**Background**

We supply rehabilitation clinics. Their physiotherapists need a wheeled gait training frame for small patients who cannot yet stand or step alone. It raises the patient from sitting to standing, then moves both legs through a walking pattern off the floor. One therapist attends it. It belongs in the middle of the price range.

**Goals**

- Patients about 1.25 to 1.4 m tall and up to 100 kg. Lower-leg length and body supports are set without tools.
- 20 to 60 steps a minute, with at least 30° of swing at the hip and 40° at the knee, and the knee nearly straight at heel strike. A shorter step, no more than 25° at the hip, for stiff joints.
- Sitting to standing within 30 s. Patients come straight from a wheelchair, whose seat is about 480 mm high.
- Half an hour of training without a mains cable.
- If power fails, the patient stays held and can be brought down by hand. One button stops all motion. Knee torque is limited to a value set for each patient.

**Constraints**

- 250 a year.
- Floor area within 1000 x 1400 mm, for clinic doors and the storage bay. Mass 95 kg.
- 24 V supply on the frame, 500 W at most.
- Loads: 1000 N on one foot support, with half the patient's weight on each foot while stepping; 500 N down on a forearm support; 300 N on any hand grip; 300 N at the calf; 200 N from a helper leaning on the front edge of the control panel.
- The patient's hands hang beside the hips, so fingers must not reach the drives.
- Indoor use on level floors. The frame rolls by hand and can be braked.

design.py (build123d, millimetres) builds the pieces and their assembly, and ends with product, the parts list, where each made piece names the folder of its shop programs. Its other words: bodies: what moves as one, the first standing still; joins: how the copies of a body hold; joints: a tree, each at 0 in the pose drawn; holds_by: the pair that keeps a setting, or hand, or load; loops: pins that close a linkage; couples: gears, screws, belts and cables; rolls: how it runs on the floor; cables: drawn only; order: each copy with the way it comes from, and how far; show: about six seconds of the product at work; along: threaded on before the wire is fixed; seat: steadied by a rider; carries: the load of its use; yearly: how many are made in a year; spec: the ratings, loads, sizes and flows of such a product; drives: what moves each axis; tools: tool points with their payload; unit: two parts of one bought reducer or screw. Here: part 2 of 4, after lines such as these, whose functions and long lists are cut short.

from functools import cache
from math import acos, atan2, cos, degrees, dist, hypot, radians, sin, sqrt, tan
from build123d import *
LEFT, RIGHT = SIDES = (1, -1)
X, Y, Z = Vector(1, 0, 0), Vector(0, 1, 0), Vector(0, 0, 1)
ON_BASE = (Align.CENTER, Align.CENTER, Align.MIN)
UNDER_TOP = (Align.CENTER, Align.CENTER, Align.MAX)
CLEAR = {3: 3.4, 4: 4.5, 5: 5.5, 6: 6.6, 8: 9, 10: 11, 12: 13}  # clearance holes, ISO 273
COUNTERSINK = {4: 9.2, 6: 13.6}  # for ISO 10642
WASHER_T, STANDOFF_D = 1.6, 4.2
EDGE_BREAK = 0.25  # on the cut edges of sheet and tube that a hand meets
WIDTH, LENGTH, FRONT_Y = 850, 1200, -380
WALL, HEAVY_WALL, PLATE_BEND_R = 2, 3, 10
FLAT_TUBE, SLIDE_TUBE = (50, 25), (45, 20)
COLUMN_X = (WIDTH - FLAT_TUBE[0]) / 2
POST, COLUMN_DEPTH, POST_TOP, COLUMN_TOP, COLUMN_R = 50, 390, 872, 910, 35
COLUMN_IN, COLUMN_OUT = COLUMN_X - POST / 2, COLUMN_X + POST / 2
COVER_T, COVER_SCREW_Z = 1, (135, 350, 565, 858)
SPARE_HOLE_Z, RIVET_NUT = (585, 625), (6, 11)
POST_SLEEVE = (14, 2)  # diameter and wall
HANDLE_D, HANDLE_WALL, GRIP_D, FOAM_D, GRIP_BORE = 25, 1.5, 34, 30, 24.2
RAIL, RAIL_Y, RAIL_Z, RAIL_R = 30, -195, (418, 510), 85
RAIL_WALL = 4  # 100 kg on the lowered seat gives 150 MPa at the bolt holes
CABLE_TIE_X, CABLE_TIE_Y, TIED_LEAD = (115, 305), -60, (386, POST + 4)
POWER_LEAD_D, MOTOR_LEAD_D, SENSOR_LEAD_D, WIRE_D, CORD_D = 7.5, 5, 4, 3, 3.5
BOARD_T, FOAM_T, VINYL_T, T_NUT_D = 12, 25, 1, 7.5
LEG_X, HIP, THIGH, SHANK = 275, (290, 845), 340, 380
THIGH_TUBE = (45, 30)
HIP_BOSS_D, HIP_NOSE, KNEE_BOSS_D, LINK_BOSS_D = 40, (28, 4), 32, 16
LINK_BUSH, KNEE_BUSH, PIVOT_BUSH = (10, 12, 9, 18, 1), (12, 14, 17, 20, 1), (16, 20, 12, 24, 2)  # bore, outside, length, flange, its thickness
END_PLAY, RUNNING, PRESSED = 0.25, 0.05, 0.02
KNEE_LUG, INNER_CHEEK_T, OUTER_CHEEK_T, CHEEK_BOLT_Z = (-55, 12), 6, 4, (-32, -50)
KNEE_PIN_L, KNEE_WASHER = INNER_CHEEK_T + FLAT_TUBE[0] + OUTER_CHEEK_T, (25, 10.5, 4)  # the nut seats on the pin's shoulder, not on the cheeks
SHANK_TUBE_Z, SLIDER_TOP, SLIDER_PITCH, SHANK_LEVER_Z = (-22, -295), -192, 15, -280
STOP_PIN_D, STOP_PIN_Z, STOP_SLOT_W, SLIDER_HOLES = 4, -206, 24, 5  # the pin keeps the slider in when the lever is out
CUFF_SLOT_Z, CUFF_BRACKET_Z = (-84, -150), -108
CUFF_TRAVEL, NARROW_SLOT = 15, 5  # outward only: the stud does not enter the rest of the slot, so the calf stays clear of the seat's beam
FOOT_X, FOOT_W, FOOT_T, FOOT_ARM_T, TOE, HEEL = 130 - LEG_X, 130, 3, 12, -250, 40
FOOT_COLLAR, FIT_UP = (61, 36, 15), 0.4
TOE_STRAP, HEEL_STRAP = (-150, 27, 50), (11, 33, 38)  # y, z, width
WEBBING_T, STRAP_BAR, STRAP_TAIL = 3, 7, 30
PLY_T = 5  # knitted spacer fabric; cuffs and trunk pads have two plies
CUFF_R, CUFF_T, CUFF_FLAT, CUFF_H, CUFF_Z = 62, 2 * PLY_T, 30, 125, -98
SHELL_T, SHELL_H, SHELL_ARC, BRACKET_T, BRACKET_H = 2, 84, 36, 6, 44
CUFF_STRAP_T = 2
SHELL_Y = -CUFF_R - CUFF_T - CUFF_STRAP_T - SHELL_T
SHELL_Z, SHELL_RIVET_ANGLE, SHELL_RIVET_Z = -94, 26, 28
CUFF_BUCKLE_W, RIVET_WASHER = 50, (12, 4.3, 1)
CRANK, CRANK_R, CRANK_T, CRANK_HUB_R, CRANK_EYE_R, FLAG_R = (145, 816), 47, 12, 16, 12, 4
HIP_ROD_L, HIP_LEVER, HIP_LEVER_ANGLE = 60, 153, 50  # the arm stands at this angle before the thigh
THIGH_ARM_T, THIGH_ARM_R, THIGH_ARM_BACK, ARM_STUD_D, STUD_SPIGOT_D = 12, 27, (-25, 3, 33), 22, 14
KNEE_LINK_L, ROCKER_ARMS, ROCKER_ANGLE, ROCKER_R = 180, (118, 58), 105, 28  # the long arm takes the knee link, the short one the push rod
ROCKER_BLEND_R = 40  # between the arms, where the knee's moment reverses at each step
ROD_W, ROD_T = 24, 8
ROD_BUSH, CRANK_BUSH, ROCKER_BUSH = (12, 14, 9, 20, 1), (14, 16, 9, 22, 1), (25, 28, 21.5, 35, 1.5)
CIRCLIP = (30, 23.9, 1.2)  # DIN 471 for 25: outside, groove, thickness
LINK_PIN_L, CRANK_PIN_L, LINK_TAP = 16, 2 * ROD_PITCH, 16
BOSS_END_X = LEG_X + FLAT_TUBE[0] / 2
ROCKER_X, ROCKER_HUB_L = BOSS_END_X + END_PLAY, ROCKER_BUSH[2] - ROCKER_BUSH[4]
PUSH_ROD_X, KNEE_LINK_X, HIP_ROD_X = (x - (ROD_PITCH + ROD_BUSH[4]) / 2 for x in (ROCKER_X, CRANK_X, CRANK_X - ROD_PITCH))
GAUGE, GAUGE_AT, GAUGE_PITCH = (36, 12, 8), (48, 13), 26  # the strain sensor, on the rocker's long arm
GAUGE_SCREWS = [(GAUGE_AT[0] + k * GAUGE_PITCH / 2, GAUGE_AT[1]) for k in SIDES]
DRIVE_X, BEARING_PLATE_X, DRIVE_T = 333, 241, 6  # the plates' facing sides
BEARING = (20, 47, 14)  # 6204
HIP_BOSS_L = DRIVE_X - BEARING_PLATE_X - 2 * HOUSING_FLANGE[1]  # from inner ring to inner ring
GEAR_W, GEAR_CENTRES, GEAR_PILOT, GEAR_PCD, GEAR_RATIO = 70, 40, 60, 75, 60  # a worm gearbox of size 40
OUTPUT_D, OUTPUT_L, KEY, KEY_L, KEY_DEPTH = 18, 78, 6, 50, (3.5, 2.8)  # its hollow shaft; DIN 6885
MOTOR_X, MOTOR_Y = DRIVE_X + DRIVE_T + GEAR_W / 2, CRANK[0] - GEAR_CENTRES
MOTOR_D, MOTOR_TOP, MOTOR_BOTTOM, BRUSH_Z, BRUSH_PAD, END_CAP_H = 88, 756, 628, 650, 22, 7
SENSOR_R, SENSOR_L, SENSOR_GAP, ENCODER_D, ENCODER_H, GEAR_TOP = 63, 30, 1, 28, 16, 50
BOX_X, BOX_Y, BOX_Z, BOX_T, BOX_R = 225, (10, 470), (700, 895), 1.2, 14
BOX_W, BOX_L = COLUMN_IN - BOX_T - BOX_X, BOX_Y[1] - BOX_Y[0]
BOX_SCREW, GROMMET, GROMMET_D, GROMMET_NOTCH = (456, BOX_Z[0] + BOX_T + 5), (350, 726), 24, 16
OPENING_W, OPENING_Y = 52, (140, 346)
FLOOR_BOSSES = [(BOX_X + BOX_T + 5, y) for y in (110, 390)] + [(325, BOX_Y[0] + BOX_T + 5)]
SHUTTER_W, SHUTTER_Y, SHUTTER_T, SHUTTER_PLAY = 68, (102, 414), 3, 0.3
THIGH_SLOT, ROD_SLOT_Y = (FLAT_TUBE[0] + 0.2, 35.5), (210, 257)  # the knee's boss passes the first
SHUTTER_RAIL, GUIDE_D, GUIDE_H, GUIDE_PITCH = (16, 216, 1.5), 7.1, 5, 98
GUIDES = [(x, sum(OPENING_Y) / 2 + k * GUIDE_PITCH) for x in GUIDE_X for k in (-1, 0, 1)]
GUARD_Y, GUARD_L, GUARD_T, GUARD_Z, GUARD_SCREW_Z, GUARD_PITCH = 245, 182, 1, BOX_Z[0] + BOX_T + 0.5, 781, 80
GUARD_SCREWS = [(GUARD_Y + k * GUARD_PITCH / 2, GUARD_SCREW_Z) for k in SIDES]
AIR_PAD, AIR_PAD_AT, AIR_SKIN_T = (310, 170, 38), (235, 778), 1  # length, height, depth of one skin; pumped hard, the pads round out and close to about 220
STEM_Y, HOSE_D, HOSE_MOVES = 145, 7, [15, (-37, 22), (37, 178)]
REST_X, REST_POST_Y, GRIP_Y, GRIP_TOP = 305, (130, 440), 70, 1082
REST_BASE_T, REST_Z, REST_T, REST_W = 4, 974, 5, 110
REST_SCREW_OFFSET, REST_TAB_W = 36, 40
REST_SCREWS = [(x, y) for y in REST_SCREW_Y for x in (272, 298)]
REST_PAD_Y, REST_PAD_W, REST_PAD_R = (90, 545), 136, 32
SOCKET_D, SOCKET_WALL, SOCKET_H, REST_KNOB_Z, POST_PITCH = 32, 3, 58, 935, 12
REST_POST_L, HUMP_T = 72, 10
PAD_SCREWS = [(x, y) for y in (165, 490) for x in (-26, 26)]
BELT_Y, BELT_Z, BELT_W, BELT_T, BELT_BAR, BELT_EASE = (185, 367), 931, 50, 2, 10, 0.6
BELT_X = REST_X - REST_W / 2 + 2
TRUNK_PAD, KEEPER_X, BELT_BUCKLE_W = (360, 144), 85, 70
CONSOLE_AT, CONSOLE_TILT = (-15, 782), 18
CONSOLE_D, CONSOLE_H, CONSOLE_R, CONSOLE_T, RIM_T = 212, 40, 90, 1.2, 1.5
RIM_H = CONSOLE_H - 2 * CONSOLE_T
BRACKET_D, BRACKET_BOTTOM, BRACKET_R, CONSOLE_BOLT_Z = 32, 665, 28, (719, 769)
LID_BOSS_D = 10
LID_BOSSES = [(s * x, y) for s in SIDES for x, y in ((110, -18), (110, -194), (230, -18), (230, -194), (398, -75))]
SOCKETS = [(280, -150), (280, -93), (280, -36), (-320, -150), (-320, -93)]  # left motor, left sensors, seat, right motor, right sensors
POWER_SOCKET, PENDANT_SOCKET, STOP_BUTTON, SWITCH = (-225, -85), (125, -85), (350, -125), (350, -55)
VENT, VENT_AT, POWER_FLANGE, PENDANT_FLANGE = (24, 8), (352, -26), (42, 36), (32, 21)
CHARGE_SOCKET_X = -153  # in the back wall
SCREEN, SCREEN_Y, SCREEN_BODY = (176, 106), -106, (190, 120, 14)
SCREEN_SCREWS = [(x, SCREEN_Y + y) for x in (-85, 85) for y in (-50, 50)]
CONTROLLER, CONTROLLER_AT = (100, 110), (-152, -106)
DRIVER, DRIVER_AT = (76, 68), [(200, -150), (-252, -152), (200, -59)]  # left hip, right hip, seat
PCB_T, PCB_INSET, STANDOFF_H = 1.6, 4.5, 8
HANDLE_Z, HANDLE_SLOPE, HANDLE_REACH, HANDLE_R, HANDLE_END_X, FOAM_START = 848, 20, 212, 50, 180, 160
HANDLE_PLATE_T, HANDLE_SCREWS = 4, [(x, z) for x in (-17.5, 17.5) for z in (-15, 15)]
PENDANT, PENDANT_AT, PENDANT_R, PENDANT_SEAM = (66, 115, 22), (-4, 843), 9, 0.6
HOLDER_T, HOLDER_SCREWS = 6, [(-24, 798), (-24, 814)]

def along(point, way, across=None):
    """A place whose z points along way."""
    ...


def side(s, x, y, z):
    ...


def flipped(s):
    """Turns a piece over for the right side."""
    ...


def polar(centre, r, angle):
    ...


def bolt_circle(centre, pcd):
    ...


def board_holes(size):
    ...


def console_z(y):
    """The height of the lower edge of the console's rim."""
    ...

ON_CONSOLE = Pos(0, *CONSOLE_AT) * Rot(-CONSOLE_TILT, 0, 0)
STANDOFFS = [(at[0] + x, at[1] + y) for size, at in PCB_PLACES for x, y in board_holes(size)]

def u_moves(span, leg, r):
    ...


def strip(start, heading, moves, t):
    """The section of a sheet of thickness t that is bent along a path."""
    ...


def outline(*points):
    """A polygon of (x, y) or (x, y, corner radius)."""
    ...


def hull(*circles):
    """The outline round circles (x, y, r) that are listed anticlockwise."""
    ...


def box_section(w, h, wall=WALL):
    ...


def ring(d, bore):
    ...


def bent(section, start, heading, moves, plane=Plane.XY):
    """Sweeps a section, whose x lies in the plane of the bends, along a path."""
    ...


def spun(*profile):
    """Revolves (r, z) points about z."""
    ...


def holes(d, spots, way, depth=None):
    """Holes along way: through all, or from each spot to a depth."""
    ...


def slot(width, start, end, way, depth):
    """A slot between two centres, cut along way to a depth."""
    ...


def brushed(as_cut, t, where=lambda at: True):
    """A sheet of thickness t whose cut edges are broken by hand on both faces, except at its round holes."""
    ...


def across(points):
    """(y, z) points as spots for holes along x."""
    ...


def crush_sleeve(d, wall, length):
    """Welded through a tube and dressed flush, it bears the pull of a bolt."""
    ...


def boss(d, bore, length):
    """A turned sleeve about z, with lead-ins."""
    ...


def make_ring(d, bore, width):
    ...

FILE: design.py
@cache
def make_knee_rocker():
    """The origin is the hip, and the long arm runs along y. That arm bends with the knee's moment, also where the crank is at a dead centre."""
    pins = [(ROCKER_ARMS[0], 0), polar((0, 0), ROCKER_ARMS[1], -ROCKER_ANGLE)]
    with BuildPart() as rocker:
        for pin in pins:
            extrude(Plane.YZ * hull((0, 0, ROCKER_R), (*pin, ROD_W / 2)), ROD_T / 2, both=True)
        fillet(rocker.edges().filter_by(Axis.X).sort_by_distance((0, *polar((0, 0), ROCKER_R, -ROCKER_ANGLE / 2)))[0], ROCKER_BLEND_R)
        holes(HIP_BOSS_D, [(0, 0, 0)], X)
        holes(8, across(pins), X)  # M8
        holes(4, across(GAUGE_SCREWS), X)  # M4
    return rocker.part


@cache
def make_rocker_hub():
    return boss(HIP_BOSS_D, ROCKER_BUSH[1], ROCKER_HUB_L)


@cache
def make_strain_sensor():
    with BuildPart() as sensor:
        with BuildSketch(Plane.YZ):
            RectangleRounded(*GAUGE[:2], 2)
        extrude(amount=GAUGE[2] / 2, both=True)
        holes(CLEAR[4], [(0, k * GAUGE_PITCH / 2, 0) for k in SIDES], X)
    return sensor.part


def pin_sleeve(screw, d, length):
    """A hardened ring that a screw clamps to a lever, and on which a rod's bush runs."""
    return make_ring(d - RUNNING, screw + RUNNING, length)


@cache
def make_gear_case():
    """The origin is the middle of the output shaft; the worm stands upright in front of it."""
    foot, front = MOTOR_TOP - CRANK[1], -GEAR_CENTRES - 30
    with BuildPart() as case:
        extrude(Plane.YZ * outline((front, -GEAR_TOP, 10), (GEAR_TOP, -GEAR_TOP, 10), (GEAR_TOP, GEAR_TOP, 10), (front, GEAR_TOP, 10)), GEAR_W / 2, both=True)
        with Locations(along((0, 0, 0), X)):
            Cylinder(GEAR_PILOT / 2, GEAR_W + 6)
        with Locations((0, -GEAR_CENTRES, foot)):
            Cylinder(24, 20, align=ON_BASE)
            Cylinder(GEAR_W / 2 - 2, 5, align=ON_BASE)
        with Locations(along((0, 0, 0), X)):
            Cylinder(34, 30, mode=Mode.SUBTRACT)
        holes(30.1, [(0, 0, 0)], X)
        holes(10.1, [(0, -GEAR_CENTRES, 0)], Z)
        holes(24, [(0, -GEAR_CENTRES, -25)], Z, 50)
        for s in SIDES:
            holes(6, [(s * GEAR_W / 2, *p) for p in bolt_circle((0, 0), GEAR_PCD)], -s * X, 12)
    return case.part


@cache
def make_worm_wheel():
    half = [(OUTPUT_D / 2 + 0.7, OUTPUT_L / 2), (15, OUTPUT_L / 2), (15, 14.9), (22, 14.9), (22, 10), (30, 10)]
    with BuildPart() as wheel:
        spun((OUTPUT_D / 2, OUTPUT_L / 2 - 0.7), *half, *[(r, -z) for r, z in half[::-1]], (OUTPUT_D / 2, 0.7 - OUTPUT_L / 2))
        Box(OUTPUT_D / 2 + KEY_DEPTH[1], KEY, OUTPUT_L, align=(Align.MIN, Align.CENTER, Align.CENTER), mode=Mode.SUBTRACT)
    return wheel.part


@cache
def make_motor_can():
    """The origin is the middle of its top face."""
    r, bottom = MOTOR_D / 2, MOTOR_BOTTOM - MOTOR_TOP
    seam = bottom + END_CAP_H
    with BuildPart() as can:
        spun((5.05, 0), (r, 0, 2), (r, seam + 0.6), (r - 0.6, seam), (r, seam - 0.6), (r, bottom, 3), (5.05, bottom), (5.05, bottom + 12), (r - 4, bottom + 12),
             (r - 4, -92), (28, -92), (28, -18), (r - 4, -18), (r - 4, -8), (5.05, -8))
        for s in SIDES:
            with BuildSketch(Plane(origin=(s * r, 0, BRUSH_Z - MOTOR_TOP), z_dir=s * X)):
                RectangleRounded(BRUSH_PAD, BRUSH_PAD, 4)
            extrude(amount=-3)
        holes(14, [(0, 0, BRUSH_Z - MOTOR_TOP)], X)
    return can.part


@cache
def make_brush_cap():
    with BuildPart() as cap:
        Cylinder(7, MOTOR_D / 2 + 1 - 12.2, align=UNDER_TOP)
        Box(1.5, 10, 3, mode=Mode.SUBTRACT)
    return cap.part


@cache
def make_armature():
    """A key in its tail winds the leg home without power."""
    worm, bottom = CRANK[1] - MOTOR_TOP, MOTOR_BOTTOM - MOTOR_TOP
    with BuildPart() as armature:
        spun((0, bottom + 1), (5, bottom + 1), (5, bottom + 12.1), (12, bottom + 12.1), (12, -98), (27.5, -92), (27.5, -18), (9, -8.1), (5, -8.1),
             (5, worm - 20), (9.5, worm - 20), (9.5, worm + 20), (5, worm + 20), (5, worm + GEAR_TOP + 10), (0, worm + GEAR_TOP + 10))
        key_socket(5, bottom + 9, 8)
    return armature.part


@cache
def make_encoder():
    with BuildPart() as encoder:
        Cylinder(ENCODER_D / 2, ENCODER_H, align=ON_BASE)
        holes(10.2, [(0, 0, 0)], Z, 12)
    return encoder.part


@cache
def make_home_sensor():
    with BuildPart() as sensor:
        Cylinder(4, SENSOR_L, align=ON_BASE)
    return sensor.part


# Hip box and air pad

def box_band():
    """The left one: front, inner and rear wall. The origin is the outer front corner."""
    with BuildPart() as band:
        moves = u_moves(BOX_L - BOX_T, BOX_W - BOX_T / 2, BOX_R - BOX_T / 2)
        extrude(strip((0, BOX_L - BOX_T / 2), 180, moves, BOX_T), BOX_Z[1] - BOX_Z[0] - 2 * BOX_T)
        lead = (GROMMET[0] - BOX_X - BOX_W, 0, GROMMET[1] - BOX_Z[0] - BOX_T)
        holes(GROMMET_D, [lead], Y, 2 * BOX_T)
        slot(GROMMET_NOTCH, lead, (0, *lead[1:]), Y, 2 * BOX_T)  # open, so that the box comes off the leads
    return band.part


@cache
def make_left_box_band():
    return box_band()


@cache
def make_right_box_band():
    return mirror(box_band(), Plane.YZ)


@cache
def make_box_lid():
    with BuildPart() as lid:
        extrude(outline((0, 0), (0, BOX_L), (-BOX_W, BOX_L, BOX_R), (-BOX_W, 0, BOX_R)), BOX_T / 2, both=True)
        holes(CLEAR[6], [(x - BOX_X - BOX_W, y - BOX_Y[0], 0) for x, y in REST_SCREWS], Z)
    return lid.part


@cache
def make_box_floor():
    """It fits closely round the motor, and the shutter covers its opening. Unscrewed, it slides down the thigh and bares the crank pin."""
    edge = BOX_X + BOX_W
    shifted = lambda points: [(x - edge, y - BOX_Y[0]) for x, y in points]
    with BuildPart() as floor:
        with BuildSketch():
            add(outline((0, 0), (0, BOX_L), (-BOX_W, BOX_L, BOX_R), (-BOX_W, 0, BOX_R)))
            with Locations(*shifted([(MOTOR_X, MOTOR_Y)])):
                Circle(MOTOR_D / 2 + 3, mode=Mode.SUBTRACT)
            with Locations(*shifted([(LEG_X, sum(OPENING_Y) / 2)])):
                RectangleRounded(OPENING_W, OPENING_Y[1] - OPENING_Y[0], 4, mode=Mode.SUBTRACT)
        extrude(amount=BOX_T / 2, both=True)
        holes(GUIDE_D, shifted(GUIDES), Z)
        holes(CLEAR[4], shifted(FLOOR_BOSSES), Z)
    return floor.part


@cache
def make_shutter():
    """The thigh slides it to and fro on the box's floor. The push rod's slot is too narrow for a finger. The origin lies under the hip."""
    with BuildPart() as shutter:
        with BuildSketch():
            with Locations((0, sum(SHUTTER_Y) / 2 - HIP[0])):
                RectangleRounded(SHUTTER_W, SHUTTER_Y[1] - SHUTTER_Y[0], 5)
            RectangleRounded(*THIGH_SLOT, 1, mode=Mode.SUBTRACT)
            with Locations((PUSH_ROD_X - LEG_X, sum(ROD_SLOT_Y) / 2 - HIP[0])):
                RectangleRounded(ROD_T + 2 * END_PLAY, ROD_SLOT_Y[1] - ROD_SLOT_Y[0], 0.5, mode=Mode.SUBTRACT)
        extrude(amount=SHUTTER_T / 2, both=True)
    return shutter.part


@cache
def make_shutter_rail():
    """It lies on three guide posts, and holds the shutter down."""
    with BuildPart() as rail:
        with BuildSketch():
            RectangleRounded(*SHUTTER_RAIL[:2], 3)
        extrude(amount=SHUTTER_RAIL[2])
        holes(CLEAR[4], [(0, k * GUIDE_PITCH, 0) for k in (-1, 0, 1)], Z)
    return rail.part


@cache
def make_crank_guard():
    """It shuts the way up to the crank under the drive plate and inside the column. The origin is on the plate, at the guard's underside."""
    r, reach, half = 1.5 * GUARD_T, COLUMN_OUT - 2 - DRIVE_X - DRIVE_T, GUARD_L / 2
    screws, low, ear = GUARD_SCREW_Z - GUARD_Z, 63, GUARD_PITCH / 2 + 8
    top = screws + 10
    with BuildPart() as guard:
        extrude(Plane.XZ * strip((GUARD_T / 2, top), -90, [top - r - GUARD_T / 2, (90, r), reach - r - GUARD_T / 2], GUARD_T), half, both=True)
        extrude(Plane.YZ * outline((-half, 0), (half, 0), (half, low, 3), (ear, low, 3), (ear, top, 4), (-ear, top, 4), (-ear, low, 3), (-half, low, 3)), reach, dir=X, mode=Mode.INTERSECT)
        holes(CLEAR[4], [(0, y - GUARD_Y, screws) for y, _ in GUARD_SCREWS], X)
    return guard.part


@cache
def box_side_as_cut():
    with BuildPart() as plate:
        start, height = COLUMN_DEPTH - 12 - BOX_Y[1], BOX_Z[1] - BOX_Z[0]
        extrude(Plane.YZ * outline((start, 0, 2), (0, 0, 2), (0, height, 2), (start, height, 2)), BOX_T / 2, both=True)
        holes(CLEAR[4], [(0, BOX_SCREW[0] - BOX_Y[1], BOX_SCREW[1] - BOX_Z[0])], X)
    return plate.part


@cache
def make_box_side():
    return brushed(box_side_as_cut(), BOX_T)


@cache
def make_grommet(hole, t):
    """Split, so that it goes round a lead that has its plug on."""
    r = hole / 2
    with BuildPart() as grommet:
        spun((r - 2, 1.5), (r + 2.5, 1.5), (r + 2.5, 0), (r, 0), (r, -t), (r + 1, -t), (r - 0.5, -t - 1.5), (r - 2, -t - 1.5))
        Box(hole, 0.3, hole, align=(Align.MIN, Align.CENTER, Align.CENTER), mode=Mode.SUBTRACT)
    return grommet.part


@cache
def pillow_form(s, inset):
    """One half of the inflated pad, on a slab whose top is its seam."""
    length, height, depth = AIR_PAD
    with BuildPart() as form:
        with Locations((0, 0, AIR_SKIN_T - inset)):
            Box(length, height, 10 - inset, align=UNDER_TOP)
        with BuildSketch():
            RectangleRounded(length - 16 - 2 * inset, height - 16 - 2 * inset, 34 - inset)
        extrude(amount=depth - inset)
        fillet(form.edges().group_by(Axis.Z)[-1], depth - 6 - inset)
        fillet(form.faces().filter_by(Plane.XY).sort_by(Axis.Z)[1].inner_wires()[0].edges(), 4 + inset)
        with BuildSketch(Plane.XZ.offset(height / 2)):
            with Locations((s * (STEM_Y - AIR_PAD_AT[0]), 0)):
                Circle(HOSE_D / 2 + AIR_SKIN_T - inset)
        extrude(amount=-14)  # half of the hose's port
    return form.part


def air_pad_skin(s):
    with BuildPart() as skin:
        add(pillow_form(s, 0))
        add(pillow_form(s, AIR_SKIN_T), mode=Mode.SUBTRACT)
    return skin.part


@cache
def make_left_air_pad_skin():
    return air_pad_skin(LEFT)


@cache
def make_right_air_pad_skin():
    return air_pad_skin(RIGHT)


@cache
def make_hose():
    """The left one, from the pad's port."""
    with BuildPart() as hose:
        bent(ring(HOSE_D - 0.1, 4), (0, 0), -90, HOSE_MOVES, Plane.XZ)
    return hose.part


@cache
def make_bulb():
    with BuildPart() as bulb:
        with BuildSketch(Plane.XZ):
            with BuildLine():
                Polyline((0, -72), (0, 0), (6, 0), (6, -14))
                Spline((6, -14), (17, -32), (21, -50), (14, -67), (0, -72), tangents=[(0.3, -1), (-1, 0)])
            make_face()
        revolve(axis=Axis.Z)
        spun((0, -3), (9, -3), (10, -4), (10, -9), (9, -10), (0, -10))  # the valve's collar
        holes(4, [(0, 0, 0)], -Z, 30)
        with Locations((0, 0, -48)):
            Sphere(18.5, mode=Mode.SUBTRACT)
        with Locations(along((3, 0, -6.5), X)):
            Cylinder(4, 13, align=ON_BASE)  # release valve
    return bulb.part


# Legs

@cache
def make_thigh():
    """The origin is the hip."""
    top, bottom = 15, THIGH - 7
    with BuildPart() as thigh:
        extrude(Plane.XY.offset(-top) * box_section(*THIGH_TUBE, HEAVY_WALL), top - bottom)
        holes(HIP_BOSS_D, [(0, 0, 0)], X)
        holes(KNEE_BOSS_D, [(0, 0, -THIGH)], X)
    return thigh.part


# Along the hip boss, from its middle
HIP_MIDDLE_X = (DRIVE_X + BEARING_PLATE_X) / 2
BOSS_SHOULDER = BOSS_END_X - HIP_MIDDLE_X
GROOVE_Z, GROOVE_W = BOSS_SHOULDER + ROCKER_BUSH[2] + 2 * END_PLAY, CIRCLIP[2] + 0.1


@cache
def make_hip_boss():
    """Its ends lie against the bearings' inner rings. The rocker turns on the long one."""
    bore, body, nose, journal, groove, end = BEARING[0] / 2, HIP_BOSS_D / 2, HIP_NOSE[0] / 2, (ROCKER_BUSH[0] - RUNNING) / 2, CIRCLIP[1] / 2, HIP_BOSS_L / 2
    step = HIP_NOSE[1] - end
    with BuildPart() as sleeve:
        spun((bore, 0.5 - end), (bore + 0.5, -end), (nose - 0.5, -end), (nose, 0.5 - end), (nose, step), (body - 0.5, step), (body, step + 0.5),
             (body, BOSS_SHOULDER - 0.5), (body - 0.5, BOSS_SHOULDER), (journal, BOSS_SHOULDER),
             (journal, GROOVE_Z), (groove, GROOVE_Z), (groove, GROOVE_Z + GROOVE_W), (journal, GROOVE_Z + GROOVE_W),
             (journal, end - 0.5), (journal - 0.5, end), (bore + 0.5, end), (bore, end - 0.5))
    return sleeve.part

@cache
def make_thigh_arm():
    """It is welded over the hip boss and stays clear of the tube, so that the hip rod's force enters no wall of the thigh. The origin is the hip."""
    stud, near, far = [polar((0, 0), r, 270 - HIP_LEVER_ANGLE - lift) for r, lift in ((HIP_LEVER, 0), (68, 8), (104, 4))]
    with BuildPart() as arm:
        with BuildSketch(Plane.YZ):
            add(hull((0, 0, THIGH_ARM_R), THIGH_ARM_BACK, (*stud, ARM_STUD_D / 2 + 4)))
            add(outline((-19, -6), (-45, -80), (40, -80), (40, -6)), mode=Mode.SUBTRACT)  # room for the tube and its weld
            add(hull((*near, 12), (*far, 7)), mode=Mode.SUBTRACT)  # lightens it
        extrude(amount=THIGH_ARM_T / 2, both=True)
        holes(HIP_BOSS_D, [(0, 0, 0)], X)
        holes(STUD_SPIGOT_D, [(0, *stud)], X)
    return arm.part


ARM_STUD_L = HIP_ROD_X - ROD_T / 2 - ROD_BUSH[4] - END_PLAY - LEG_X - THIGH_ARM_T / 2


@cache
def make_arm_stud():
    """z = 0 lies on the arm, which is welded to it from both sides. The hip rod runs on its end, behind the knee link."""
    spigot, body, pin, end = (STUD_SPIGOT_D - RUNNING) / 2, ARM_STUD_D / 2, (ROD_BUSH[0] - RUNNING) / 2, ARM_STUD_L + ROD_BUSH[2]
    with BuildPart() as stud:
        spun((0, -ROD_T), (spigot - 0.5, -ROD_T), (spigot, 0.5 - ROD_T), (spigot, 0), (body, 0), (body, ARM_STUD_L), (pin, ARM_STUD_L), (pin, end - 0.5), (pin - 0.5, end), (0, end))
    return stud.part


KNEE_BOSS_L = FLAT_TUBE[0] - 2 * (KNEE_BUSH[4] + END_PLAY)


@cache
def make_knee_boss():
    return boss(KNEE_BOSS_D, KNEE_BUSH[1], KNEE_BOSS_L)


LINK_BOSS_L = KNEE_PIN_L - LINK_PIN_L


@cache
def make_link_boss():
    """The tapped end is at z = 0. The pin that it takes passes the outer cheek, which bears most of the rod's force."""
    with BuildPart() as stud:
        Cylinder(LINK_BOSS_D / 2, LINK_BOSS_L, align=UNDER_TOP)
        chamfer(stud.edges().filter_by(GeomType.CIRCLE), 0.5)
        holes(8, [(0, 0, 0)], -Z, LINK_TAP)  # M8
        holes(6.8, [(0, 0, 0)], -Z, LINK_TAP + 4)
    return stud.part


@cache
def make_inner_knee_cheek():
    shape = [(-16, -60, 5), (17, -60, 5), (17, 28, 22), (-72, 28, 14), (-72, -20, 16), (-16, -40, 12)]
    with BuildPart() as cheek:
        extrude(Plane.YZ * outline(*shape), INNER_CHEEK_T / 2, both=True)
        holes(KNEE_BUSH[0], [(0, 0, 0)], X)
        holes(LINK_BOSS_D, [(0, *KNEE_LUG)], X)
        holes(CLEAR[6], [(0, 0, z) for z in CHEEK_BOLT_Z], X)
    return cheek.part


@cache
def make_outer_knee_cheek():
    with BuildPart() as cheek:
        extrude(Plane.YZ * hull((0, 0, 16), (*KNEE_LUG, 12), (0, CHEEK_BOLT_Z[1], 11)), OUTER_CHEEK_T / 2, both=True)
        holes(LINK_BUSH[0], [(0, *KNEE_LUG)], X)
        holes(KNEE_BUSH[0], [(0, 0, 0)], X)
        holes(CLEAR[6], [(0, 0, z) for z in CHEEK_BOLT_Z], X)
    return cheek.part


@cache
def make_shank():
    """The origin is the knee."""
    with BuildPart() as shank:
        extrude(Plane.XY.offset(SHANK_TUBE_Z[0]) * box_section(*FLAT_TUBE), SHANK_TUBE_Z[1] - SHANK_TUBE_Z[0])
        holes(CLEAR[6], [(0, 0, z) for z in CHEEK_BOLT_Z], X)
        holes(CLEAR[6], [(0, 0, SHANK_LEVER_Z)], Y)
        holes(STOP_PIN_D, [(0, 0, STOP_PIN_Z)], Y)
        slot(CLEAR[6], *[(0, 0, z) for z in CUFF_SLOT_Z], Y, FLAT_TUBE[1])
    return shank.part


SLIDER_FOOT = -SHANK - FOOT_T
STOP_SLOT_Z = (STOP_PIN_Z - SLIDER_FOOT + 1, STOP_PIN_Z - SLIDER_FOOT - (SLIDER_HOLES - 1) * SLIDER_PITCH - 1)


@cache
def make_shank_slider():
    half = SLIDE_TUBE[0] / 2
    with BuildPart() as slider:
        with BuildSketch(Plane.XZ):
            add(outline((-half, 0), (half, 0), (half, SLIDER_TOP - SLIDER_FOOT, 3), (-half, SLIDER_TOP - SLIDER_FOOT, 3)))
            with Locations((0, sum(STOP_SLOT_Z) / 2)):
                RectangleRounded(STOP_SLOT_W, STOP_SLOT_Z[0] - STOP_SLOT_Z[1] + STOP_PIN_D, 8, mode=Mode.SUBTRACT)
        extrude(amount=SLIDE_TUBE[1] / 2, both=True)
        holes(CLEAR[6], [(0, 0, SHANK_LEVER_Z - SLIDER_FOOT - k * SLIDER_PITCH) for k in range(SLIDER_HOLES)], Y)
    return slider.part


@cache
def make_foot_collar():
    """Welded round the slider and onto the arm, it spreads the foot's moment over the slider's whole section."""
    with BuildPart() as collar:
        with BuildSketch():
            RectangleRounded(*FOOT_COLLAR[:2], 6)
            Rectangle(SLIDE_TUBE[0] + FIT_UP, SLIDE_TUBE[1] + FIT_UP, mode=Mode.SUBTRACT)
        extrude(amount=FOOT_COLLAR[2])
    return collar.part


@cache
def make_foot_arm():
    tip = FOOT_X - 40
    with BuildPart() as arm:
        with BuildSketch():
            add(outline((35, 23, 6), (-65, 23, 30), (-100, -8, 20), (tip, -8, 8), (tip, -100, 8), (-95, -100, 15), (-5, -32, 20), (35, -23, 6)))
            with Locations((FOOT_X + 4, -52)):
                RectangleRounded(62, 56, 10, mode=Mode.SUBTRACT)  # lightens it
        extrude(amount=FOOT_ARM_T / 2, both=True)
    return arm.part


@cache
def make_foot_plate():
    """The origin is on the sole, under the knee."""
    half, r = FOOT_W / 2 - 2 * FOOT_T, 1.5 * FOOT_T
    (toe_y, toe_z, toe_w), (heel_y, heel_z, heel_w) = TOE_STRAP, HEEL_STRAP
    front, rear, low, high = toe_y - toe_w / 2 - 8, heel_y + STRAP_BAR, toe_z + STRAP_BAR, heel_z + heel_w / 2 + 8
    wall = outline((front, -FOOT_T), (rear, -FOOT_T), (rear, high, 4), (heel_y - 10, high, 6), (-55, 17, 30), (toe_y + 52, 17, 12), (toe_y + toe_w / 2 + 7, low, 4), (front, low, 4))
    with BuildPart() as plate:
        extrude(Plane.XZ * strip((-(FOOT_W - FOOT_T) / 2, high), -90, u_moves(FOOT_W - FOOT_T, high + FOOT_T / 2, r), FOOT_T), -TOE, both=True)
        extrude(Plane.YZ * wall, FOOT_W, both=True, mode=Mode.INTERSECT)
        extrude(outline((-half, TOE, 22), (half, TOE, 22), (half, HEEL, 20), (-half, HEEL, 20)), FOOT_T, dir=-Z)
        with Locations((0, toe_y, toe_z - 2)):
            Box(2 * FOOT_W, toe_w + 2, 4, mode=Mode.SUBTRACT)
        with Locations((0, heel_y - 2, heel_z)):
            Box(2 * FOOT_W, 4, heel_w + 2, mode=Mode.SUBTRACT)
    return plate.part


def foot_strap(width):
    """It is sewn round the outer bar of a foot plate, passes the inner one and folds back onto its own hook-and-loop; over a shoe 65 high it still laps 100.
    z = 0 is the top of its lower run, and +x is outward."""
    r, slope, easing, lift, sewn = (STRAP_BAR + WEBBING_T) / 2, 30, 6, 2.5, 22
    ramp = (STRAP_BAR - 0.4 - 2 * easing * (1 - cos(radians(slope)))) / sin(radians(slope))
    reach = sewn + 2 * easing * sin(radians(slope)) + ramp * cos(radians(slope)) + 2 * FOOT_T
    moves = [sewn, (slope, easing), ramp, (-slope, easing), 2 * FOOT_T, (-180, r), FOOT_W, (lift - 180, r), FOOT_W + STRAP_TAIL]
    with BuildPart() as strap:
        extrude(Plane.XZ * strip((FOOT_W / 2 - reach, WEBBING_T / 2 + 0.4), 0, moves, WEBBING_T), width / 2, both=True)
    return strap.part


@cache
def make_toe_strap():
    return foot_strap(TOE_STRAP[2])


@cache
def make_heel_strap():
    return foot_strap(HEEL_STRAP[2])


@cache
def make_cuff_bracket():
    """It wraps the rear and the inner side of the shank, and reaches across the front of the cuff."""
    t, r, tip = BRACKET_T, PLATE_BEND_R + BRACKET_T / 2, FOOT_X - 82
    rear, inner, front = (FLAT_TUBE[1] + t) / 2, WALL + 1 - FLAT_TUBE[0] / 2 - r, SHELL_Y - t / 2  # the bend starts at the tube's corner
    half = BRACKET_H / 2
    with BuildPart() as bracket:
        extrude(strip((22, rear), 180, [22 - inner - r, (90, r), rear - front - 2 * r, (-90, r), inner - tip - r], t), half, both=True)
        extrude(Plane.XZ * outline((30, -half), (30, half), (tip + 18, half, 10), (tip, 0, 9), (tip + 18, -half, 10)), 100, both=True, mode=Mode.INTERSECT)
        holes(CLEAR[6], [(0, 0, 0)], Y)
        slot(NARROW_SLOT, (FOOT_X + 55, 0, 0), (FOOT_X - 62, 0, 0), -Y, 100)
        slot(CLEAR[6], (FOOT_X + CUFF_TRAVEL, 0, 0), (FOOT_X, 0, 0), -Y, 100)
    return bracket.part


def rivet_places():
    """On the outside of the shell, from the middle of the cuff."""
    spots = [(s * CUFF_FLAT / 2, s * SHELL_RIVET_ANGLE - 90) for s in SIDES]
    return [(Vector(*polar((x, 0), -SHELL_Y, a), SHELL_Z - CUFF_Z + k * SHELL_RIVET_Z), Vector(*polar((0, 0), 1, a))) for x, a in spots for k in SIDES]


def cuff_front(r, t):
    """The section of a sheet that follows the front of the cuff as far as the shell does."""
    return strip(polar((-CUFF_FLAT / 2, 0), r, -90 - SHELL_ARC), -SHELL_ARC, [(SHELL_ARC, r), CUFF_FLAT, (SHELL_ARC, r)], t)


@cache
def make_cuff_shell():
    with BuildPart() as shell:
        extrude(Plane.XY.offset(SHELL_Z - CUFF_Z) * cuff_front(-SHELL_Y - SHELL_T / 2, SHELL_T), SHELL_H / 2, both=True)
        holes(6, [(0, 0, CUFF_BRACKET_Z - CUFF_Z)], Y)  # clinch stud
        for spot, way in rivet_places():
            holes(4.2, [spot + way], -way, 2 * SHELL_T)
    return shell.part


def cuff_ring(inside, t, gap):
    """The section of a sheet that goes round the calf, and is open at the rear."""
    r, lap = inside + t / 2, (CUFF_FLAT - gap) / 2
    return strip((-gap / 2, r), 180, [lap, (180, r), CUFF_FLAT, (180, r), lap], t)


@cache
def make_cuff():
    """The rivets' inner heads and their washers lie sunk in its holes, which open outward as it is wrapped."""
    with BuildPart() as cuff:
        extrude(cuff_ring(CUFF_R + PLY_T, PLY_T, 1), CUFF_H / 2, both=True)
        for spot, way in rivet_places():
            with Locations(along(spot, -way)):
                Cone(RIVET_WASHER[0] / 2 + 1, RIVET_WASHER[0] / 2 + 0.3, 14, align=ON_BASE, mode=Mode.SUBTRACT)
    return cuff.part


@cache
def make_cuff_liner():
    with BuildPart() as liner:
        extrude(cuff_ring(CUFF_R, PLY_T, 1), CUFF_H / 2, both=True)
    return liner.part


@cache
def make_cuff_strap():
    """One length of belting from the buckle round the cuff and back. Its wide middle is riveted to the shell, and takes the pull of the leg."""
    with BuildPart() as strap:
        extrude(cuff_ring(CUFF_R + CUFF_T, CUFF_STRAP_T, 10), HEEL_STRAP[2] / 2, both=True)
        extrude(Plane.XY.offset(SHELL_Z - CUFF_Z) * cuff_front(CUFF_R + CUFF_T + CUFF_STRAP_T / 2, CUFF_STRAP_T), SHELL_H / 2, both=True)
        for spot, way in rivet_places():
            holes(4.2, [spot], -way, CUFF_T)
    return strap.part


@cache
def make_buckle(width, webbing):
    """A side-release buckle that lies on z = 0."""
    with BuildPart() as buckle:
        with BuildSketch():
            RectangleRounded(width, webbing + 8, 5)
            with Locations((0, webbing / 2 + 12), (0, -webbing / 2 - 12)):
                Circle(13, mode=Mode.SUBTRACT)
            with Locations((width / 2 - 8, 0), (8 - width / 2, 0)):
                Rectangle(4, webbing, mode=Mode.SUBTRACT)
        extrude(amount=9)
        with Locations((0, 0, 4.5)):
            Box(width - 26, 2 * webbing, 5, mode=Mode.SUBTRACT)  # room for the prongs
    return buckle.part


@cache
def make_cam_lever(stud):
    with BuildPart() as lever:
        Cylinder(10, 4, align=ON_BASE)
        Cylinder(3, stud, align=UNDER_TOP)
        extrude(Plane.YZ * hull((0, 12, 8.5), (-52, 9, 2.5)), 6, both=True)
    return lever.part


@cache
def make_clamp_lever(stud):
    """Its handle lifts off a ratchet, so that it tightens where there is no room for a full turn."""
    with BuildPart() as lever:
        Cylinder(6.5, 24, align=ON_BASE)
        Cylinder(3, stud, align=UNDER_TOP)
        extrude(Plane.YZ * hull((0, 19, 6), (38, 24, 4.5)), 5, both=True)
    return lever.part


@cache
def make_wing_knob():
    with BuildPart() as knob:
        Cylinder(8, 14, align=ON_BASE)
        with BuildSketch(Plane.XY.offset(10)):
            Ellipse(7, 21)
        extrude(amount=13)
        holes(6, [(0, 0, 0)], Z, 14)
    return knob.part


@cache
def make_lobed_knob(d, thread, length):
    with BuildPart() as knob:
        with BuildSketch(Plane.XY.offset(d / 5)) as lobes:
            Circle(d / 2)
            with PolarLocations(0.62 * d, 7):
                Circle(0.19 * d, mode=Mode.SUBTRACT)
            fillet(lobes.vertices(), d / 16)
        extrude(amount=0.3 * d)
        Cylinder(d / 5, d / 5, align=ON_BASE)
        Cylinder(thread / 2, length, align=UNDER_TOP)
    return knob.part


# Forearm rests and trunk belt; y is measured from the front post

def on_rest(y):
    return y - REST_POST_Y[0]


@cache
def make_rest_base():
    """One under each socket, which stands at the origin; the slot sets the rests' spacing."""
    half, front, rear = REST_W / 2, -24, REST_SCREW_OFFSET + 16
    with BuildPart() as base:
        extrude(outline((-half, front, 10), (half, front, 10), (half, rear, 10), (-half, rear, 10)), REST_BASE_T / 2, both=True)
        slot(CLEAR[6], *[(x, REST_SCREW_OFFSET, -REST_BASE_T) for x in (REST_SCREWS[0][0] - REST_X, 27)], Z, 2 * REST_BASE_T)
    return base.part


REST_BASE_TOP = BOX_Z[1] + REST_BASE_T


@cache
def make_rest_socket():
    with BuildPart() as socket:
        extrude(ring(SOCKET_D, SOCKET_D - 2 * SOCKET_WALL), SOCKET_H)
        holes(CLEAR[6], [(0, 0, REST_KNOB_Z - REST_BASE_TOP)], -X, SOCKET_D)  # lock knob
    return socket.part


@cache
def make_rest_post():
    with BuildPart() as tube:
        extrude(ring(HANDLE_D, HANDLE_D - 2 * WALL), -REST_POST_L)
        holes(CLEAR[6], [(0, 0, REST_KNOB_Z - REST_Z + k * POST_PITCH) for k in range(-2, 1)], -X, HANDLE_D)
    return tube.part


@cache
def rest_plate_as_cut():
    """The left one. Its inner edge is folded down, with two slotted hooks for the trunk belt."""
    half, front, rear, nose = REST_X - BELT_X - 2.5 * REST_T, on_rest(REST_PAD_Y[0]) + 5, on_rest(REST_PAD_Y[1]) - 32, on_rest(GRIP_Y) - 22
    web, limb, low, (first, second) = -21, 16, BELT_Z - BELT_W / 2 - 6 - REST_Z, [on_rest(y) for y in BELT_Y]
    bar, notch = BELT_T / 2 + BELT_EASE + BELT_BAR, BELT_Z + BELT_W / 2 + 1 - REST_Z
    hook = [(-limb, web, 4), (-limb, low, 4), (bar, low, 4), (bar, notch, 1), (bar + 8, notch, 1.5), (bar + 8, web, 1.5)]
    hooks = [(first + y, z, r) for y, z, r in hook] + [(second - y, z, r) for y, z, r in hook[::-1]]
    with BuildPart() as plate:
        extrude(Plane.XZ * strip((5 - half, REST_T / 2), 180, [5, (90, 2 * REST_T), -low], REST_T), rear, both=True)
        extrude(Plane.YZ * outline((-10, REST_T), (-10, web, 6), *hooks, (second + 60, web, 6), (second + 60, REST_T)), REST_W, both=True, mode=Mode.INTERSECT)
        extrude(outline((-22, nose, 20), (22, nose, 20), (22, front, 8), (half, front, 10), (half, rear, 12), (-half, rear, 12), (-half, front, 10), (-22, front, 8)), REST_T)
        holes(CLEAR[6], [(x, on_rest(y), 0) for x, y in PAD_SCREWS], Z)
        slot(44, *[(4, on_rest(y), 0) for y in (215, 385)], Z, REST_T)  # lightens it
        with Locations(*[(0, y, BELT_Z - REST_Z) for y in (first + bar - BELT_BAR - 2, second - bar + BELT_BAR + 2)]):
            Box(2 * REST_W, 4, BELT_W + 1, mode=Mode.SUBTRACT)
    return plate.part


@cache
def make_left_rest_plate():
    fold = BELT_X - REST_X + 2 * REST_T
    with BuildPart() as plate:
        add(brushed(rest_plate_as_cut(), REST_T, lambda at: at.X > fold))  # the flat
        add(brushed(rest_plate_as_cut(), REST_T, lambda at: at.X < fold), mode=Mode.INTERSECT)  # the hooks
    return plate.part


@cache
def make_right_rest_plate():
    return mirror(make_left_rest_plate(), Plane.YZ)


GRIP_L = GRIP_TOP - REST_Z - REST_T


@cache
def make_grip_tube():
    with BuildPart() as tube:
        extrude(ring(HANDLE_D, HANDLE_D - 2 * WALL), GRIP_L - 3)
    return tube.part


@cache
def make_upright_grip():
    with BuildPart() as grip:
        spun((GRIP_BORE / 2, 3), (GRIP_D / 2, 3), (GRIP_D / 2, GRIP_L, 2), (0, GRIP_L), (0, GRIP_L - 3), (GRIP_BORE / 2, GRIP_L - 3))
    return grip.part


def pad_outline(inset, rear=REST_PAD_Y[1]):
    half, front, rear, r = REST_PAD_W / 2 - inset, on_rest(REST_PAD_Y[0]) + inset, on_rest(rear) - inset, REST_PAD_R - inset
    return outline((-half, front, r), (half, front, r), (half, rear, r), (-half, rear, r))


HUMP_END = 270


@cache
def make_arm_board():
    with BuildPart() as board:
        extrude(pad_outline(VINYL_T), BOARD_T)
        holes(T_NUT_D, [(x, on_rest(y), 0) for x, y in PAD_SCREWS], Z)
    return board.part


@cache
def make_arm_foam():
    with BuildPart() as foam:
        extrude(pad_outline(VINYL_T + 5), FOAM_T)
    return foam.part


@cache
def make_wrist_foam():
    with BuildPart() as foam:
        extrude(pad_outline(VINYL_T + 5, HUMP_END), HUMP_T)
    return foam.part


@cache
def arm_form(inset):
    low = BOARD_T + FOAM_T + VINYL_T - inset
    high, start, front, rear = low + HUMP_T, on_rest(HUMP_END) + 10, on_rest(REST_PAD_Y[0]) - 5, on_rest(REST_PAD_Y[1]) + 5
    with BuildPart() as form:
        extrude(pad_outline(inset), high)
        extrude(Plane.YZ * outline((front, 0), (rear, 0), (rear, low), (start + 55, low, 90), (start, high, 90), (front, high)), REST_W, both=True, mode=Mode.INTERSECT)
        crown = form.faces().filter_by(lambda face: face.normal_at().Z > 0.5)
        fillet([edge for face in crown for edge in face.edges() if sum(edge in other.edges() for other in crown) == 1], 16 - inset)
    return form.part


@cache
def make_arm_cover():
    with BuildPart() as cover:
        add(arm_form(0))
        add(arm_form(VINYL_T), mode=Mode.SUBTRACT)
    return cover.part


def belt_loop():
    """The moves of a belt's end: through the slot, round the bar and back onto itself, where it is sewn."""
    r, inside, slope, easing = 1.5 * BELT_T, BELT_BAR + 2 * BELT_EASE, 30, 8
    drop = inside - 0.4 - 2 * easing * (1 - cos(radians(slope)))
    return [(90, r), inside + BELT_T - 2 * r, (90, r), REST_T, (slope, easing), drop / sin(radians(slope)), (-slope, easing), 30]


@cache
def make_belt():
    """One of four, each from a rest plate to the middle. It turns round its bar toward +y."""
    with BuildPart() as belt:
        extrude(Plane.XY * strip((12, 0), 0, [BELT_X + REST_T + BELT_EASE - BELT_T - 12, *belt_loop()], BELT_T), BELT_W / 2, both=True)
    return belt.part


def trunk_pad_outline():
    w, h = TRUNK_PAD[0] / 2, TRUNK_PAD[1] / 2
    quarter = [(w, h - 42, 35), (70, h, 220)]
    return outline(*[(sx * x, sz * z, r) for sx, sz in ((1, 1), (-1, 1), (-1, -1), (1, -1)) for x, z, r in quarter[::sx * sz]])


@cache
def make_trunk_pad():
    with BuildPart() as pad:
        extrude(Plane.XZ * trunk_pad_outline(), PLY_T / 2, both=True)
    return pad.part


@cache
def make_belt_keeper():
    """Its ends are sewn into the pad's edge; +x is outward."""
    r, step = 2 * BELT_T, 30
    rise = (BELT_T - 2 * r * (1 - cos(radians(step)))) / sin(radians(step))
    ramp = 2 * r * sin(radians(step)) + rise * cos(radians(step))
    span = BELT_W + 14  # lets the buckle's tongue through
    foot = (TRUNK_PAD[1] - span) / 2 - ramp
    moves = [foot, (step, r), rise, (-step, r), span, (-step, r), rise, (step, r), foot]
    with BuildPart() as keeper:
        extrude(Plane.YZ * strip((-0.5, -TRUNK_PAD[1] / 2), 90, moves, 1), BELT_W / 2, both=True)
        extrude(Plane.XZ * Pos(-KEEPER_X, 0) * trunk_pad_outline(), BELT_W, both=True, mode=Mode.INTERSECT)
    return keeper.part


# Console

def console_outline():
    half = WIDTH / 2
    return outline((-half, 0), (-half, -CONSOLE_D, CONSOLE_R), (half, -CONSOLE_D, CONSOLE_R), (half, 0))


@cache
def make_console_floor():
    """It hangs on the lid's bosses, and comes away downward with the boards, the fuse and the screen."""
    with BuildPart() as floor:
        with BuildSketch():
            add(console_outline())
            with Locations(*[(s * WIDTH / 2, 0) for s in SIDES]):
                Rectangle(2 * POST + 1, 38, mode=Mode.SUBTRACT)  # clears the brackets
            with Locations(VENT_AT):
                RectangleRounded(*VENT, 1.5, mode=Mode.SUBTRACT)
        extrude(amount=CONSOLE_T)
        holes(16.2, SOCKETS + [PENDANT_SOCKET], Z)  # GX16
        holes(22.3, [POWER_SOCKET], Z)
        holes(CLEAR[4], LID_BOSSES, Z)
        holes(CLEAR[3], SCREEN_SCREWS, Z)
        holes(STANDOFF_D, STANDOFFS, Z)
    return floor.part


@cache
def make_console_rim():
    with BuildPart() as rim:
        extrude(strip(((RIM_T - WIDTH) / 2, 0), -90, u_moves(WIDTH - RIM_T, CONSOLE_D - RIM_T / 2, CONSOLE_R - RIM_T / 2), RIM_T), RIM_H)
        to_rim = (ON_CONSOLE * Pos(0, 0, CONSOLE_T)).inverse()
        holes(RIVET_NUT[0], [(to_rim * Pos(0, y, z)).position for y, z in HOLDER_SCREWS], X, WIDTH)  # pendant holder
    return rim.part


@cache
def make_console_back():
    with BuildPart() as back:
        Box(WIDTH - 2 * RIM_T, RIM_T, RIM_H, align=(Align.CENTER, Align.MAX, Align.MIN))
        holes(16.2, [(CHARGE_SOCKET_X, 0, RIM_H / 2)], Y)  # GX16
    return back.part


SWITCH_BODY = (22, 30)


@cache
def make_console_lid():
    with BuildPart() as lid:
        with BuildSketch():
            add(console_outline())
            with Locations((0, SCREEN_Y)):
                Rectangle(SCREEN[0] + 1, SCREEN[1] + 1, mode=Mode.SUBTRACT)
            with Locations(SWITCH):
                Rectangle(SWITCH_BODY[1] + 0.2, SWITCH_BODY[0] + 0.2, mode=Mode.SUBTRACT)
        extrude(amount=CONSOLE_T)
        chamfer(lid.edges().group_by(Axis.Z)[-1], EDGE_BREAK)  # brushed by hand
        holes(19.2, [STOP_BUTTON], Z)
    return lid.part


LID_TAP = 10


@cache
def make_lid_boss():
    with BuildPart() as stud:
        Cylinder(LID_BOSS_D / 2, RIM_H, align=UNDER_TOP)
        chamfer(stud.edges().filter_by(GeomType.CIRCLE), 0.5)
        holes(4, [(0, 0, 0)], -Z, LID_TAP)  # M4
        holes(3.3, [(0, 0, 0)], -Z, LID_TAP + 3)
    return stud.part


@cache
def make_bracket_face():
    """The origin is the bracket's lower edge on the post."""
    r, top = BRACKET_R - WALL / 2, console_z(WALL - BRACKET_D) - BRACKET_BOTTOM
    with BuildPart() as face:
        extrude(Plane.YZ * strip((0, WALL / 2), 180, [BRACKET_D - BRACKET_R, (-90, r), top - BRACKET_R], WALL), POST / 2 - WALL, both=True)
        holes(CLEAR[8], [(0, 0, z - BRACKET_BOTTOM) for z in CONSOLE_BOLT_Z], Y)
    return face.part


@cache
def make_bracket_cheek():
    """It reaches up behind the console, and takes a hand's weight on the front edge."""
    heel, crest = (polar(CONSOLE_AT, height, 90 - CONSOLE_TILT) for height in (CONSOLE_T, CONSOLE_H - CONSOLE_T))
    top = [(y, z - BRACKET_BOTTOM) for y, z in ((0, crest[1]), crest, heel, (-BRACKET_D, console_z(-BRACKET_D)))]
    with BuildPart() as cheek:
        extrude(Plane.YZ * outline((0, 0), *top, (-BRACKET_D, 0, BRACKET_R)), WALL / 2, both=True)
    return cheek.part


@cache
def make_bracket_spacer():
    return crush_sleeve(*POST_SLEEVE, BRACKET_D - WALL)


@cache
def make_handle_plate():
    with BuildPart() as plate:
        with BuildSketch(Plane.XZ):
            RectangleRounded(POST - 1, POST - 4, 7)
        extrude(amount=HANDLE_PLATE_T)
        holes(CLEAR[5], [(x, 0, z) for x, z in HANDLE_SCREWS], Y)
    return plate.part


def handle_path(start):
    return (0, -start), -90, [HANDLE_REACH - HANDLE_R - start, (-90, HANDLE_R), COLUMN_X - HANDLE_END_X - HANDLE_R]


HANDLE_PATH = handle_path(-6)


def on_handle(s):
    return side(s, COLUMN_X, -HANDLE_PLATE_T, HANDLE_Z) * Rot(-HANDLE_SLOPE, 0, 0) * flipped(s)


def handle():
    """The left one, in the plane of its bend; the root is mitred to its plate."""
    with BuildPart() as tube:
        bent(ring(HANDLE_D, HANDLE_D - 2 * HANDLE_WALL), *HANDLE_PATH)
        split(bisect_by=Plane.XZ.rotated((HANDLE_SLOPE, 0, 0)))
    return tube.part


@cache
def make_left_handle():
    return handle()


@cache
def make_right_handle():
    return mirror(handle(), Plane.XY)


@cache
def make_handle_grip():
    with BuildPart() as grip:
        bent(ring(FOAM_D, GRIP_BORE), *handle_path(FOAM_START))
    return grip.part


@cache
def make_grip_plug():
    with BuildPart() as plug:
        r = HANDLE_D / 2 - HANDLE_WALL + 0.3
        spun((0, -10), (r - 1, -10), (r, -8), (r, 0), (FOAM_D / 2, 0), (FOAM_D / 2, 4, 3), (0, 4))
    return plug.part


SCREEN_LIFT = RIM_H - SCREEN_BODY[2]


@cache
def make_screen():
    with BuildPart() as screen:
        Box(*SCREEN_BODY, align=UNDER_TOP)
        Box(*SCREEN, CONSOLE_T, align=ON_BASE)
        holes(3, [(x, y - SCREEN_Y, -SCREEN_BODY[2]) for x, y in SCREEN_SCREWS], Z, 8)
    return screen.part


def circuit_board(size):
    with BuildPart() as board:
        with BuildSketch():
            Rectangle(*size)
            with Locations(*board_holes(size)):
                Circle(1.6, mode=Mode.SUBTRACT)
        extrude(amount=PCB_T)
    return board.part


@cache
def make_controller_board():
    return circuit_board(CONTROLLER)


@cache
def make_driver_board():
    return circuit_board(DRIVER)


@cache
def make_panel_socket(thread, flange):
    """Its flange lies on z = 0, outside the panel."""
    r = thread / 2
    with BuildPart() as socket:
        spun((0, -9), (r, -9), (r, 0), (flange / 2, 0), (flange / 2, 2), (r, 2), (r, 7), (0, 7))
    return socket.part


@cache
def make_plate_socket(thread, flange):
    """A panel socket with an oblong flange."""
    with BuildPart() as socket:
        add(make_panel_socket(thread, thread + 2))
        with BuildSketch():
            RectangleRounded(*flange, 4)
        extrude(amount=2)
    return socket.part


@cache
def make_socket_cap():
    with BuildPart() as cap:
        spun((8, 2), (10, 2), (10, 9, 1.5), (0, 9), (0, 7), (8, 7))
    return cap.part


@cache
def make_round_plug():
    with BuildPart() as plug:
        spun((0, 7), (8, 7), (8, 3), (9.5, 3), (9.5, 12), (7.5, 13), (7.5, 26), (6, 28), (6, 34), (0, 34))
        with Locations((0, 0, 31)):
            Box(18, 6, 5)  # cable clamp
    return plug.part


@cache
def make_power_plug():
    with BuildPart() as plug:
        with BuildSketch(Plane.XY.offset(7)):
            RectangleRounded(38, 30, 6)
        extrude(amount=26)
        with BuildSketch(Plane.XY.offset(33)):
            RectangleRounded(38, 30, 6)
        with BuildSketch(Plane.XY.offset(52)):
            RectangleRounded(20, 16, 6)
        loft()
    return plug.part


@cache
def make_pendant_plug():
    with BuildPart() as plug:
        with Locations((0, 0, 7)):
            Cylinder(8, 18, align=ON_BASE)
        with Locations(along((0, 0, 18), X)):
            Cylinder(5, 26, align=ON_BASE)
    return plug.part


@cache
def make_panel_nut(thread):
    with BuildPart() as nut:
        with BuildSketch():
            RegularPolygon(thread / 2 + 2, 6, major_radius=False)
            Circle(thread / 2, mode=Mode.SUBTRACT)
        extrude(amount=3)
    return nut.part


@cache
def make_stop_body():
    with BuildPart() as body:
        spun((0, -28), (8, -28), (8, -12), (9.5, -12), (9.5, 0), (11.5, 0), (11.5, 4), (0, 4))
    return body.part


@cache
def make_stop_head():
    with BuildPart() as head:
        spun((0, 4), (9, 4), (9, 14), (14, 16), (14, 22, 3), (0, 23))
    return head.part


@cache
def make_power_switch():
    with BuildPart() as switch:
        Box(SWITCH_BODY[1] + 3, SWITCH_BODY[0] + 3, 2, align=ON_BASE)
        Box(SWITCH_BODY[1], SWITCH_BODY[0], 20, align=UNDER_TOP)
        with Locations(*[(s * SWITCH_BODY[1] / 2, 0, -CONSOLE_T - 0.1) for s in SIDES]):
            Box(1.2, 10, 3, align=UNDER_TOP)  # barbs
    return switch.part


@cache
def make_switch_rocker():
    with BuildPart() as rocker:
        extrude(Plane.XZ * outline((-12, 2), (12, 2), (12, 8), (0, 4.5), (-12, 4)), 9, both=True)
    return rocker.part


PENDANT_KEYS = [(x, 42 - 15 * row) for x in (-15, 15) for row in range(5)]


@cache
def make_pendant():
    width, height, depth = PENDANT
    with BuildPart() as pendant:
        with BuildSketch():
            RectangleRounded(width, height, PENDANT_R)
        extrude(amount=depth)
        fillet(pendant.edges().group_by(Axis.Z)[-1], 2)
        for z, inset in ((depth - 4, 0), (depth, 3)):  # the seam of the case, and the edge of the keypad
            with BuildSketch(Plane.XY.offset(z)):
                for step, mode in ((inset, Mode.ADD), (inset + PENDANT_SEAM, Mode.SUBTRACT)):
                    RectangleRounded(width - 2 * step, height - 2 * step, PENDANT_R - step, mode=mode)
            extrude(amount=-PENDANT_SEAM, mode=Mode.SUBTRACT)
        with Locations(along((0, -height / 2, depth / 2), -Y)):
            Cylinder(6.2, 5, align=ON_BASE)
            Cone(6, 4, 26, align=ON_BASE)  # strain relief
    return pendant.part


@cache
def make_pendant_key():
    with BuildPart() as key:
        spun((0, 0), (6.5, 0), (6, 1), (0, 1.3))
    return key.part

@cache
def make_pendant_holder():
    """z = 0 lies on the side of the console; the pendant slides down between the claws onto the ledge."""
    half, bottom, depth = PENDANT[0] / 2 + 0.4, -PENDANT[1] / 2, HOLDER_T + PENDANT[2] + 0.4
    with BuildPart() as holder:
        extrude(outline((-half - 2.5, bottom - 3, 3), (half + 2.5, bottom - 3, 3), (half + 2.5, 34, 3), (-half - 2.5, 34, 3)), HOLDER_T, dir=Z)
        for s in SIDES:
            extrude(Plane.XZ.offset(-14) * outline((s * half, HOLDER_T), (s * (half + 2.5), HOLDER_T), (s * (half + 2.5), depth + 2), (s * (half - 2), depth + 2), (s * half, depth - 1)), 16, dir=Y)
            with Locations((s * 18, bottom - 1.5, 0)):
                Box(14, 3, depth - 6, align=ON_BASE)
        with Locations((-PENDANT_AT[0] - 1, 0, 0)):
            Box(PENDANT[0], 2 * PENDANT[1], COVER_T + 2.4, align=(Align.MIN, Align.CENTER, Align.MIN), mode=Mode.SUBTRACT)  # clears the cover and its screw
        with Locations(*[(y - PENDANT_AT[0], z - PENDANT_AT[1], HOLDER_T) for y, z in HOLDER_SCREWS]):
            CounterSinkHole(CLEAR[4] / 2, COUNTERSINK[4] / 2, HOLDER_T, 90)
    return holder.part


@cache
def make_cable_tie():
    """Round the lower rail and the seat's lead under it."""
    r = RAIL_WALL + 1
    half = RAIL / 2 - r
    held = [(half, -half, r), (half, half, r), (-half, half, r), (-half, -half, r), (0, -(RAIL + MOTOR_LEAD_D) / 2, MOTOR_LEAD_D / 2 + 0.2)]
    with BuildPart() as tie:
        with BuildSketch():
            add(hull(*[(x, y, radius + 1) for x, y, radius in held]))
            add(hull(*held), mode=Mode.SUBTRACT)
        extrude(amount=2, both=True)
    return tie.part


@cache
def make_post_tie():
    """Through a spare hole of a front post, round its inner side and the lead behind it."""
    r, hole, (x, y) = WALL + 1, CLEAR[8] / 2 - 1.2, TIED_LEAD
    held = [(hole + 0.5, 0.5, 0.5), (POST / 2 - r, r, r), (POST / 2 - r, POST - r, r), (COLUMN_X - x, y, POWER_LEAD_D / 2 + 0.2), (hole + 0.5, POST - 0.5, 0.5)]
    with BuildPart() as tie:
        with BuildSketch():
            add(hull(*[(x, y, radius + 1) for x, y, radius in held]))
            add(hull(*held), mode=Mode.SUBTRACT)
        extrude(amount=2, both=True)
    return tie.part


# Standard parts

KEY_SIZE = {3: 2, 4: 2.5, 5: 3, 6: 4, 8: 5, 10: 6, 12: 8}


def key_socket(size, top, depth):
    with BuildSketch(Plane.XY.offset(top)) as sketch:
        RegularPolygon(size / 2, 6, major_radius=False)
    extrude(sketch.sketch, depth, dir=-Z, mode=Mode.SUBTRACT)


@cache
def button_screw(d, length):
    """ISO 7380"""
    head, height = {3: 5.7, 4: 7.6, 5: 9.5, 6: 10.5, 8: 14, 10: 17.5}[d] / 2, 0.55 * d
    with BuildPart() as screw:
        spun((0, -length), (d / 2, -length), (d / 2, 0), (head, 0), (head, 0.15 * height), (0.82 * head, 0.6 * height), (0.45 * head, height), (0, height))
        key_socket(KEY_SIZE[d], height, 0.6 * height)
    return screw.part


@cache
def cap_screw(d, length):
    """ISO 4762"""
    head = {6: 10, 8: 13}[d] / 2
    with BuildPart() as screw:
        spun((0, -length), (d / 2, -length), (d / 2, 0), (head, 0), (head, d), (0, d))
        key_socket(KEY_SIZE[d] + 1, d, d / 2)
    return screw.part


@cache
def countersunk_screw(d, length):
    """ISO 10642"""
    with BuildPart() as screw:
        spun((0, -length), (d / 2, -length), (d / 2, -0.62 * d), (1.12 * d, 0), (0, 0))
        key_socket(KEY_SIZE[d], 0, 0.4 * d)
    return screw.part


SHOULDER = {10: (8, 13, 16, 7), 12: (10, 16, 18, 9)}  # ISO 7379: thread, its length, head, its height


@cache
def shoulder_screw(d, length):
    thread, threaded, head, height = SHOULDER[d]
    r = (d - RUNNING) / 2
    with BuildPart() as screw:
        spun((0, -length - threaded), (thread / 2, -length - threaded), (thread / 2, -length), (r, -length), (r, 0), (head / 2, 0), (head / 2, height), (0, height))
        key_socket(KEY_SIZE[thread], height, height / 2)
    return screw.part


def hexagon(d, height):
    with BuildSketch() as sketch:
        RegularPolygon({4: 7, 5: 8, 6: 10, 8: 13, 10: 16, 12: 18}[d] / 2, 6, major_radius=False)
    extrude(sketch.sketch, height)


@cache
def hex_nut(d):
    """ISO 4032"""
    with BuildPart() as nut:
        hexagon(d, {4: 3.2, 5: 4.7}[d])
        holes(d, [(0, 0, 0)], Z)
    return nut.part
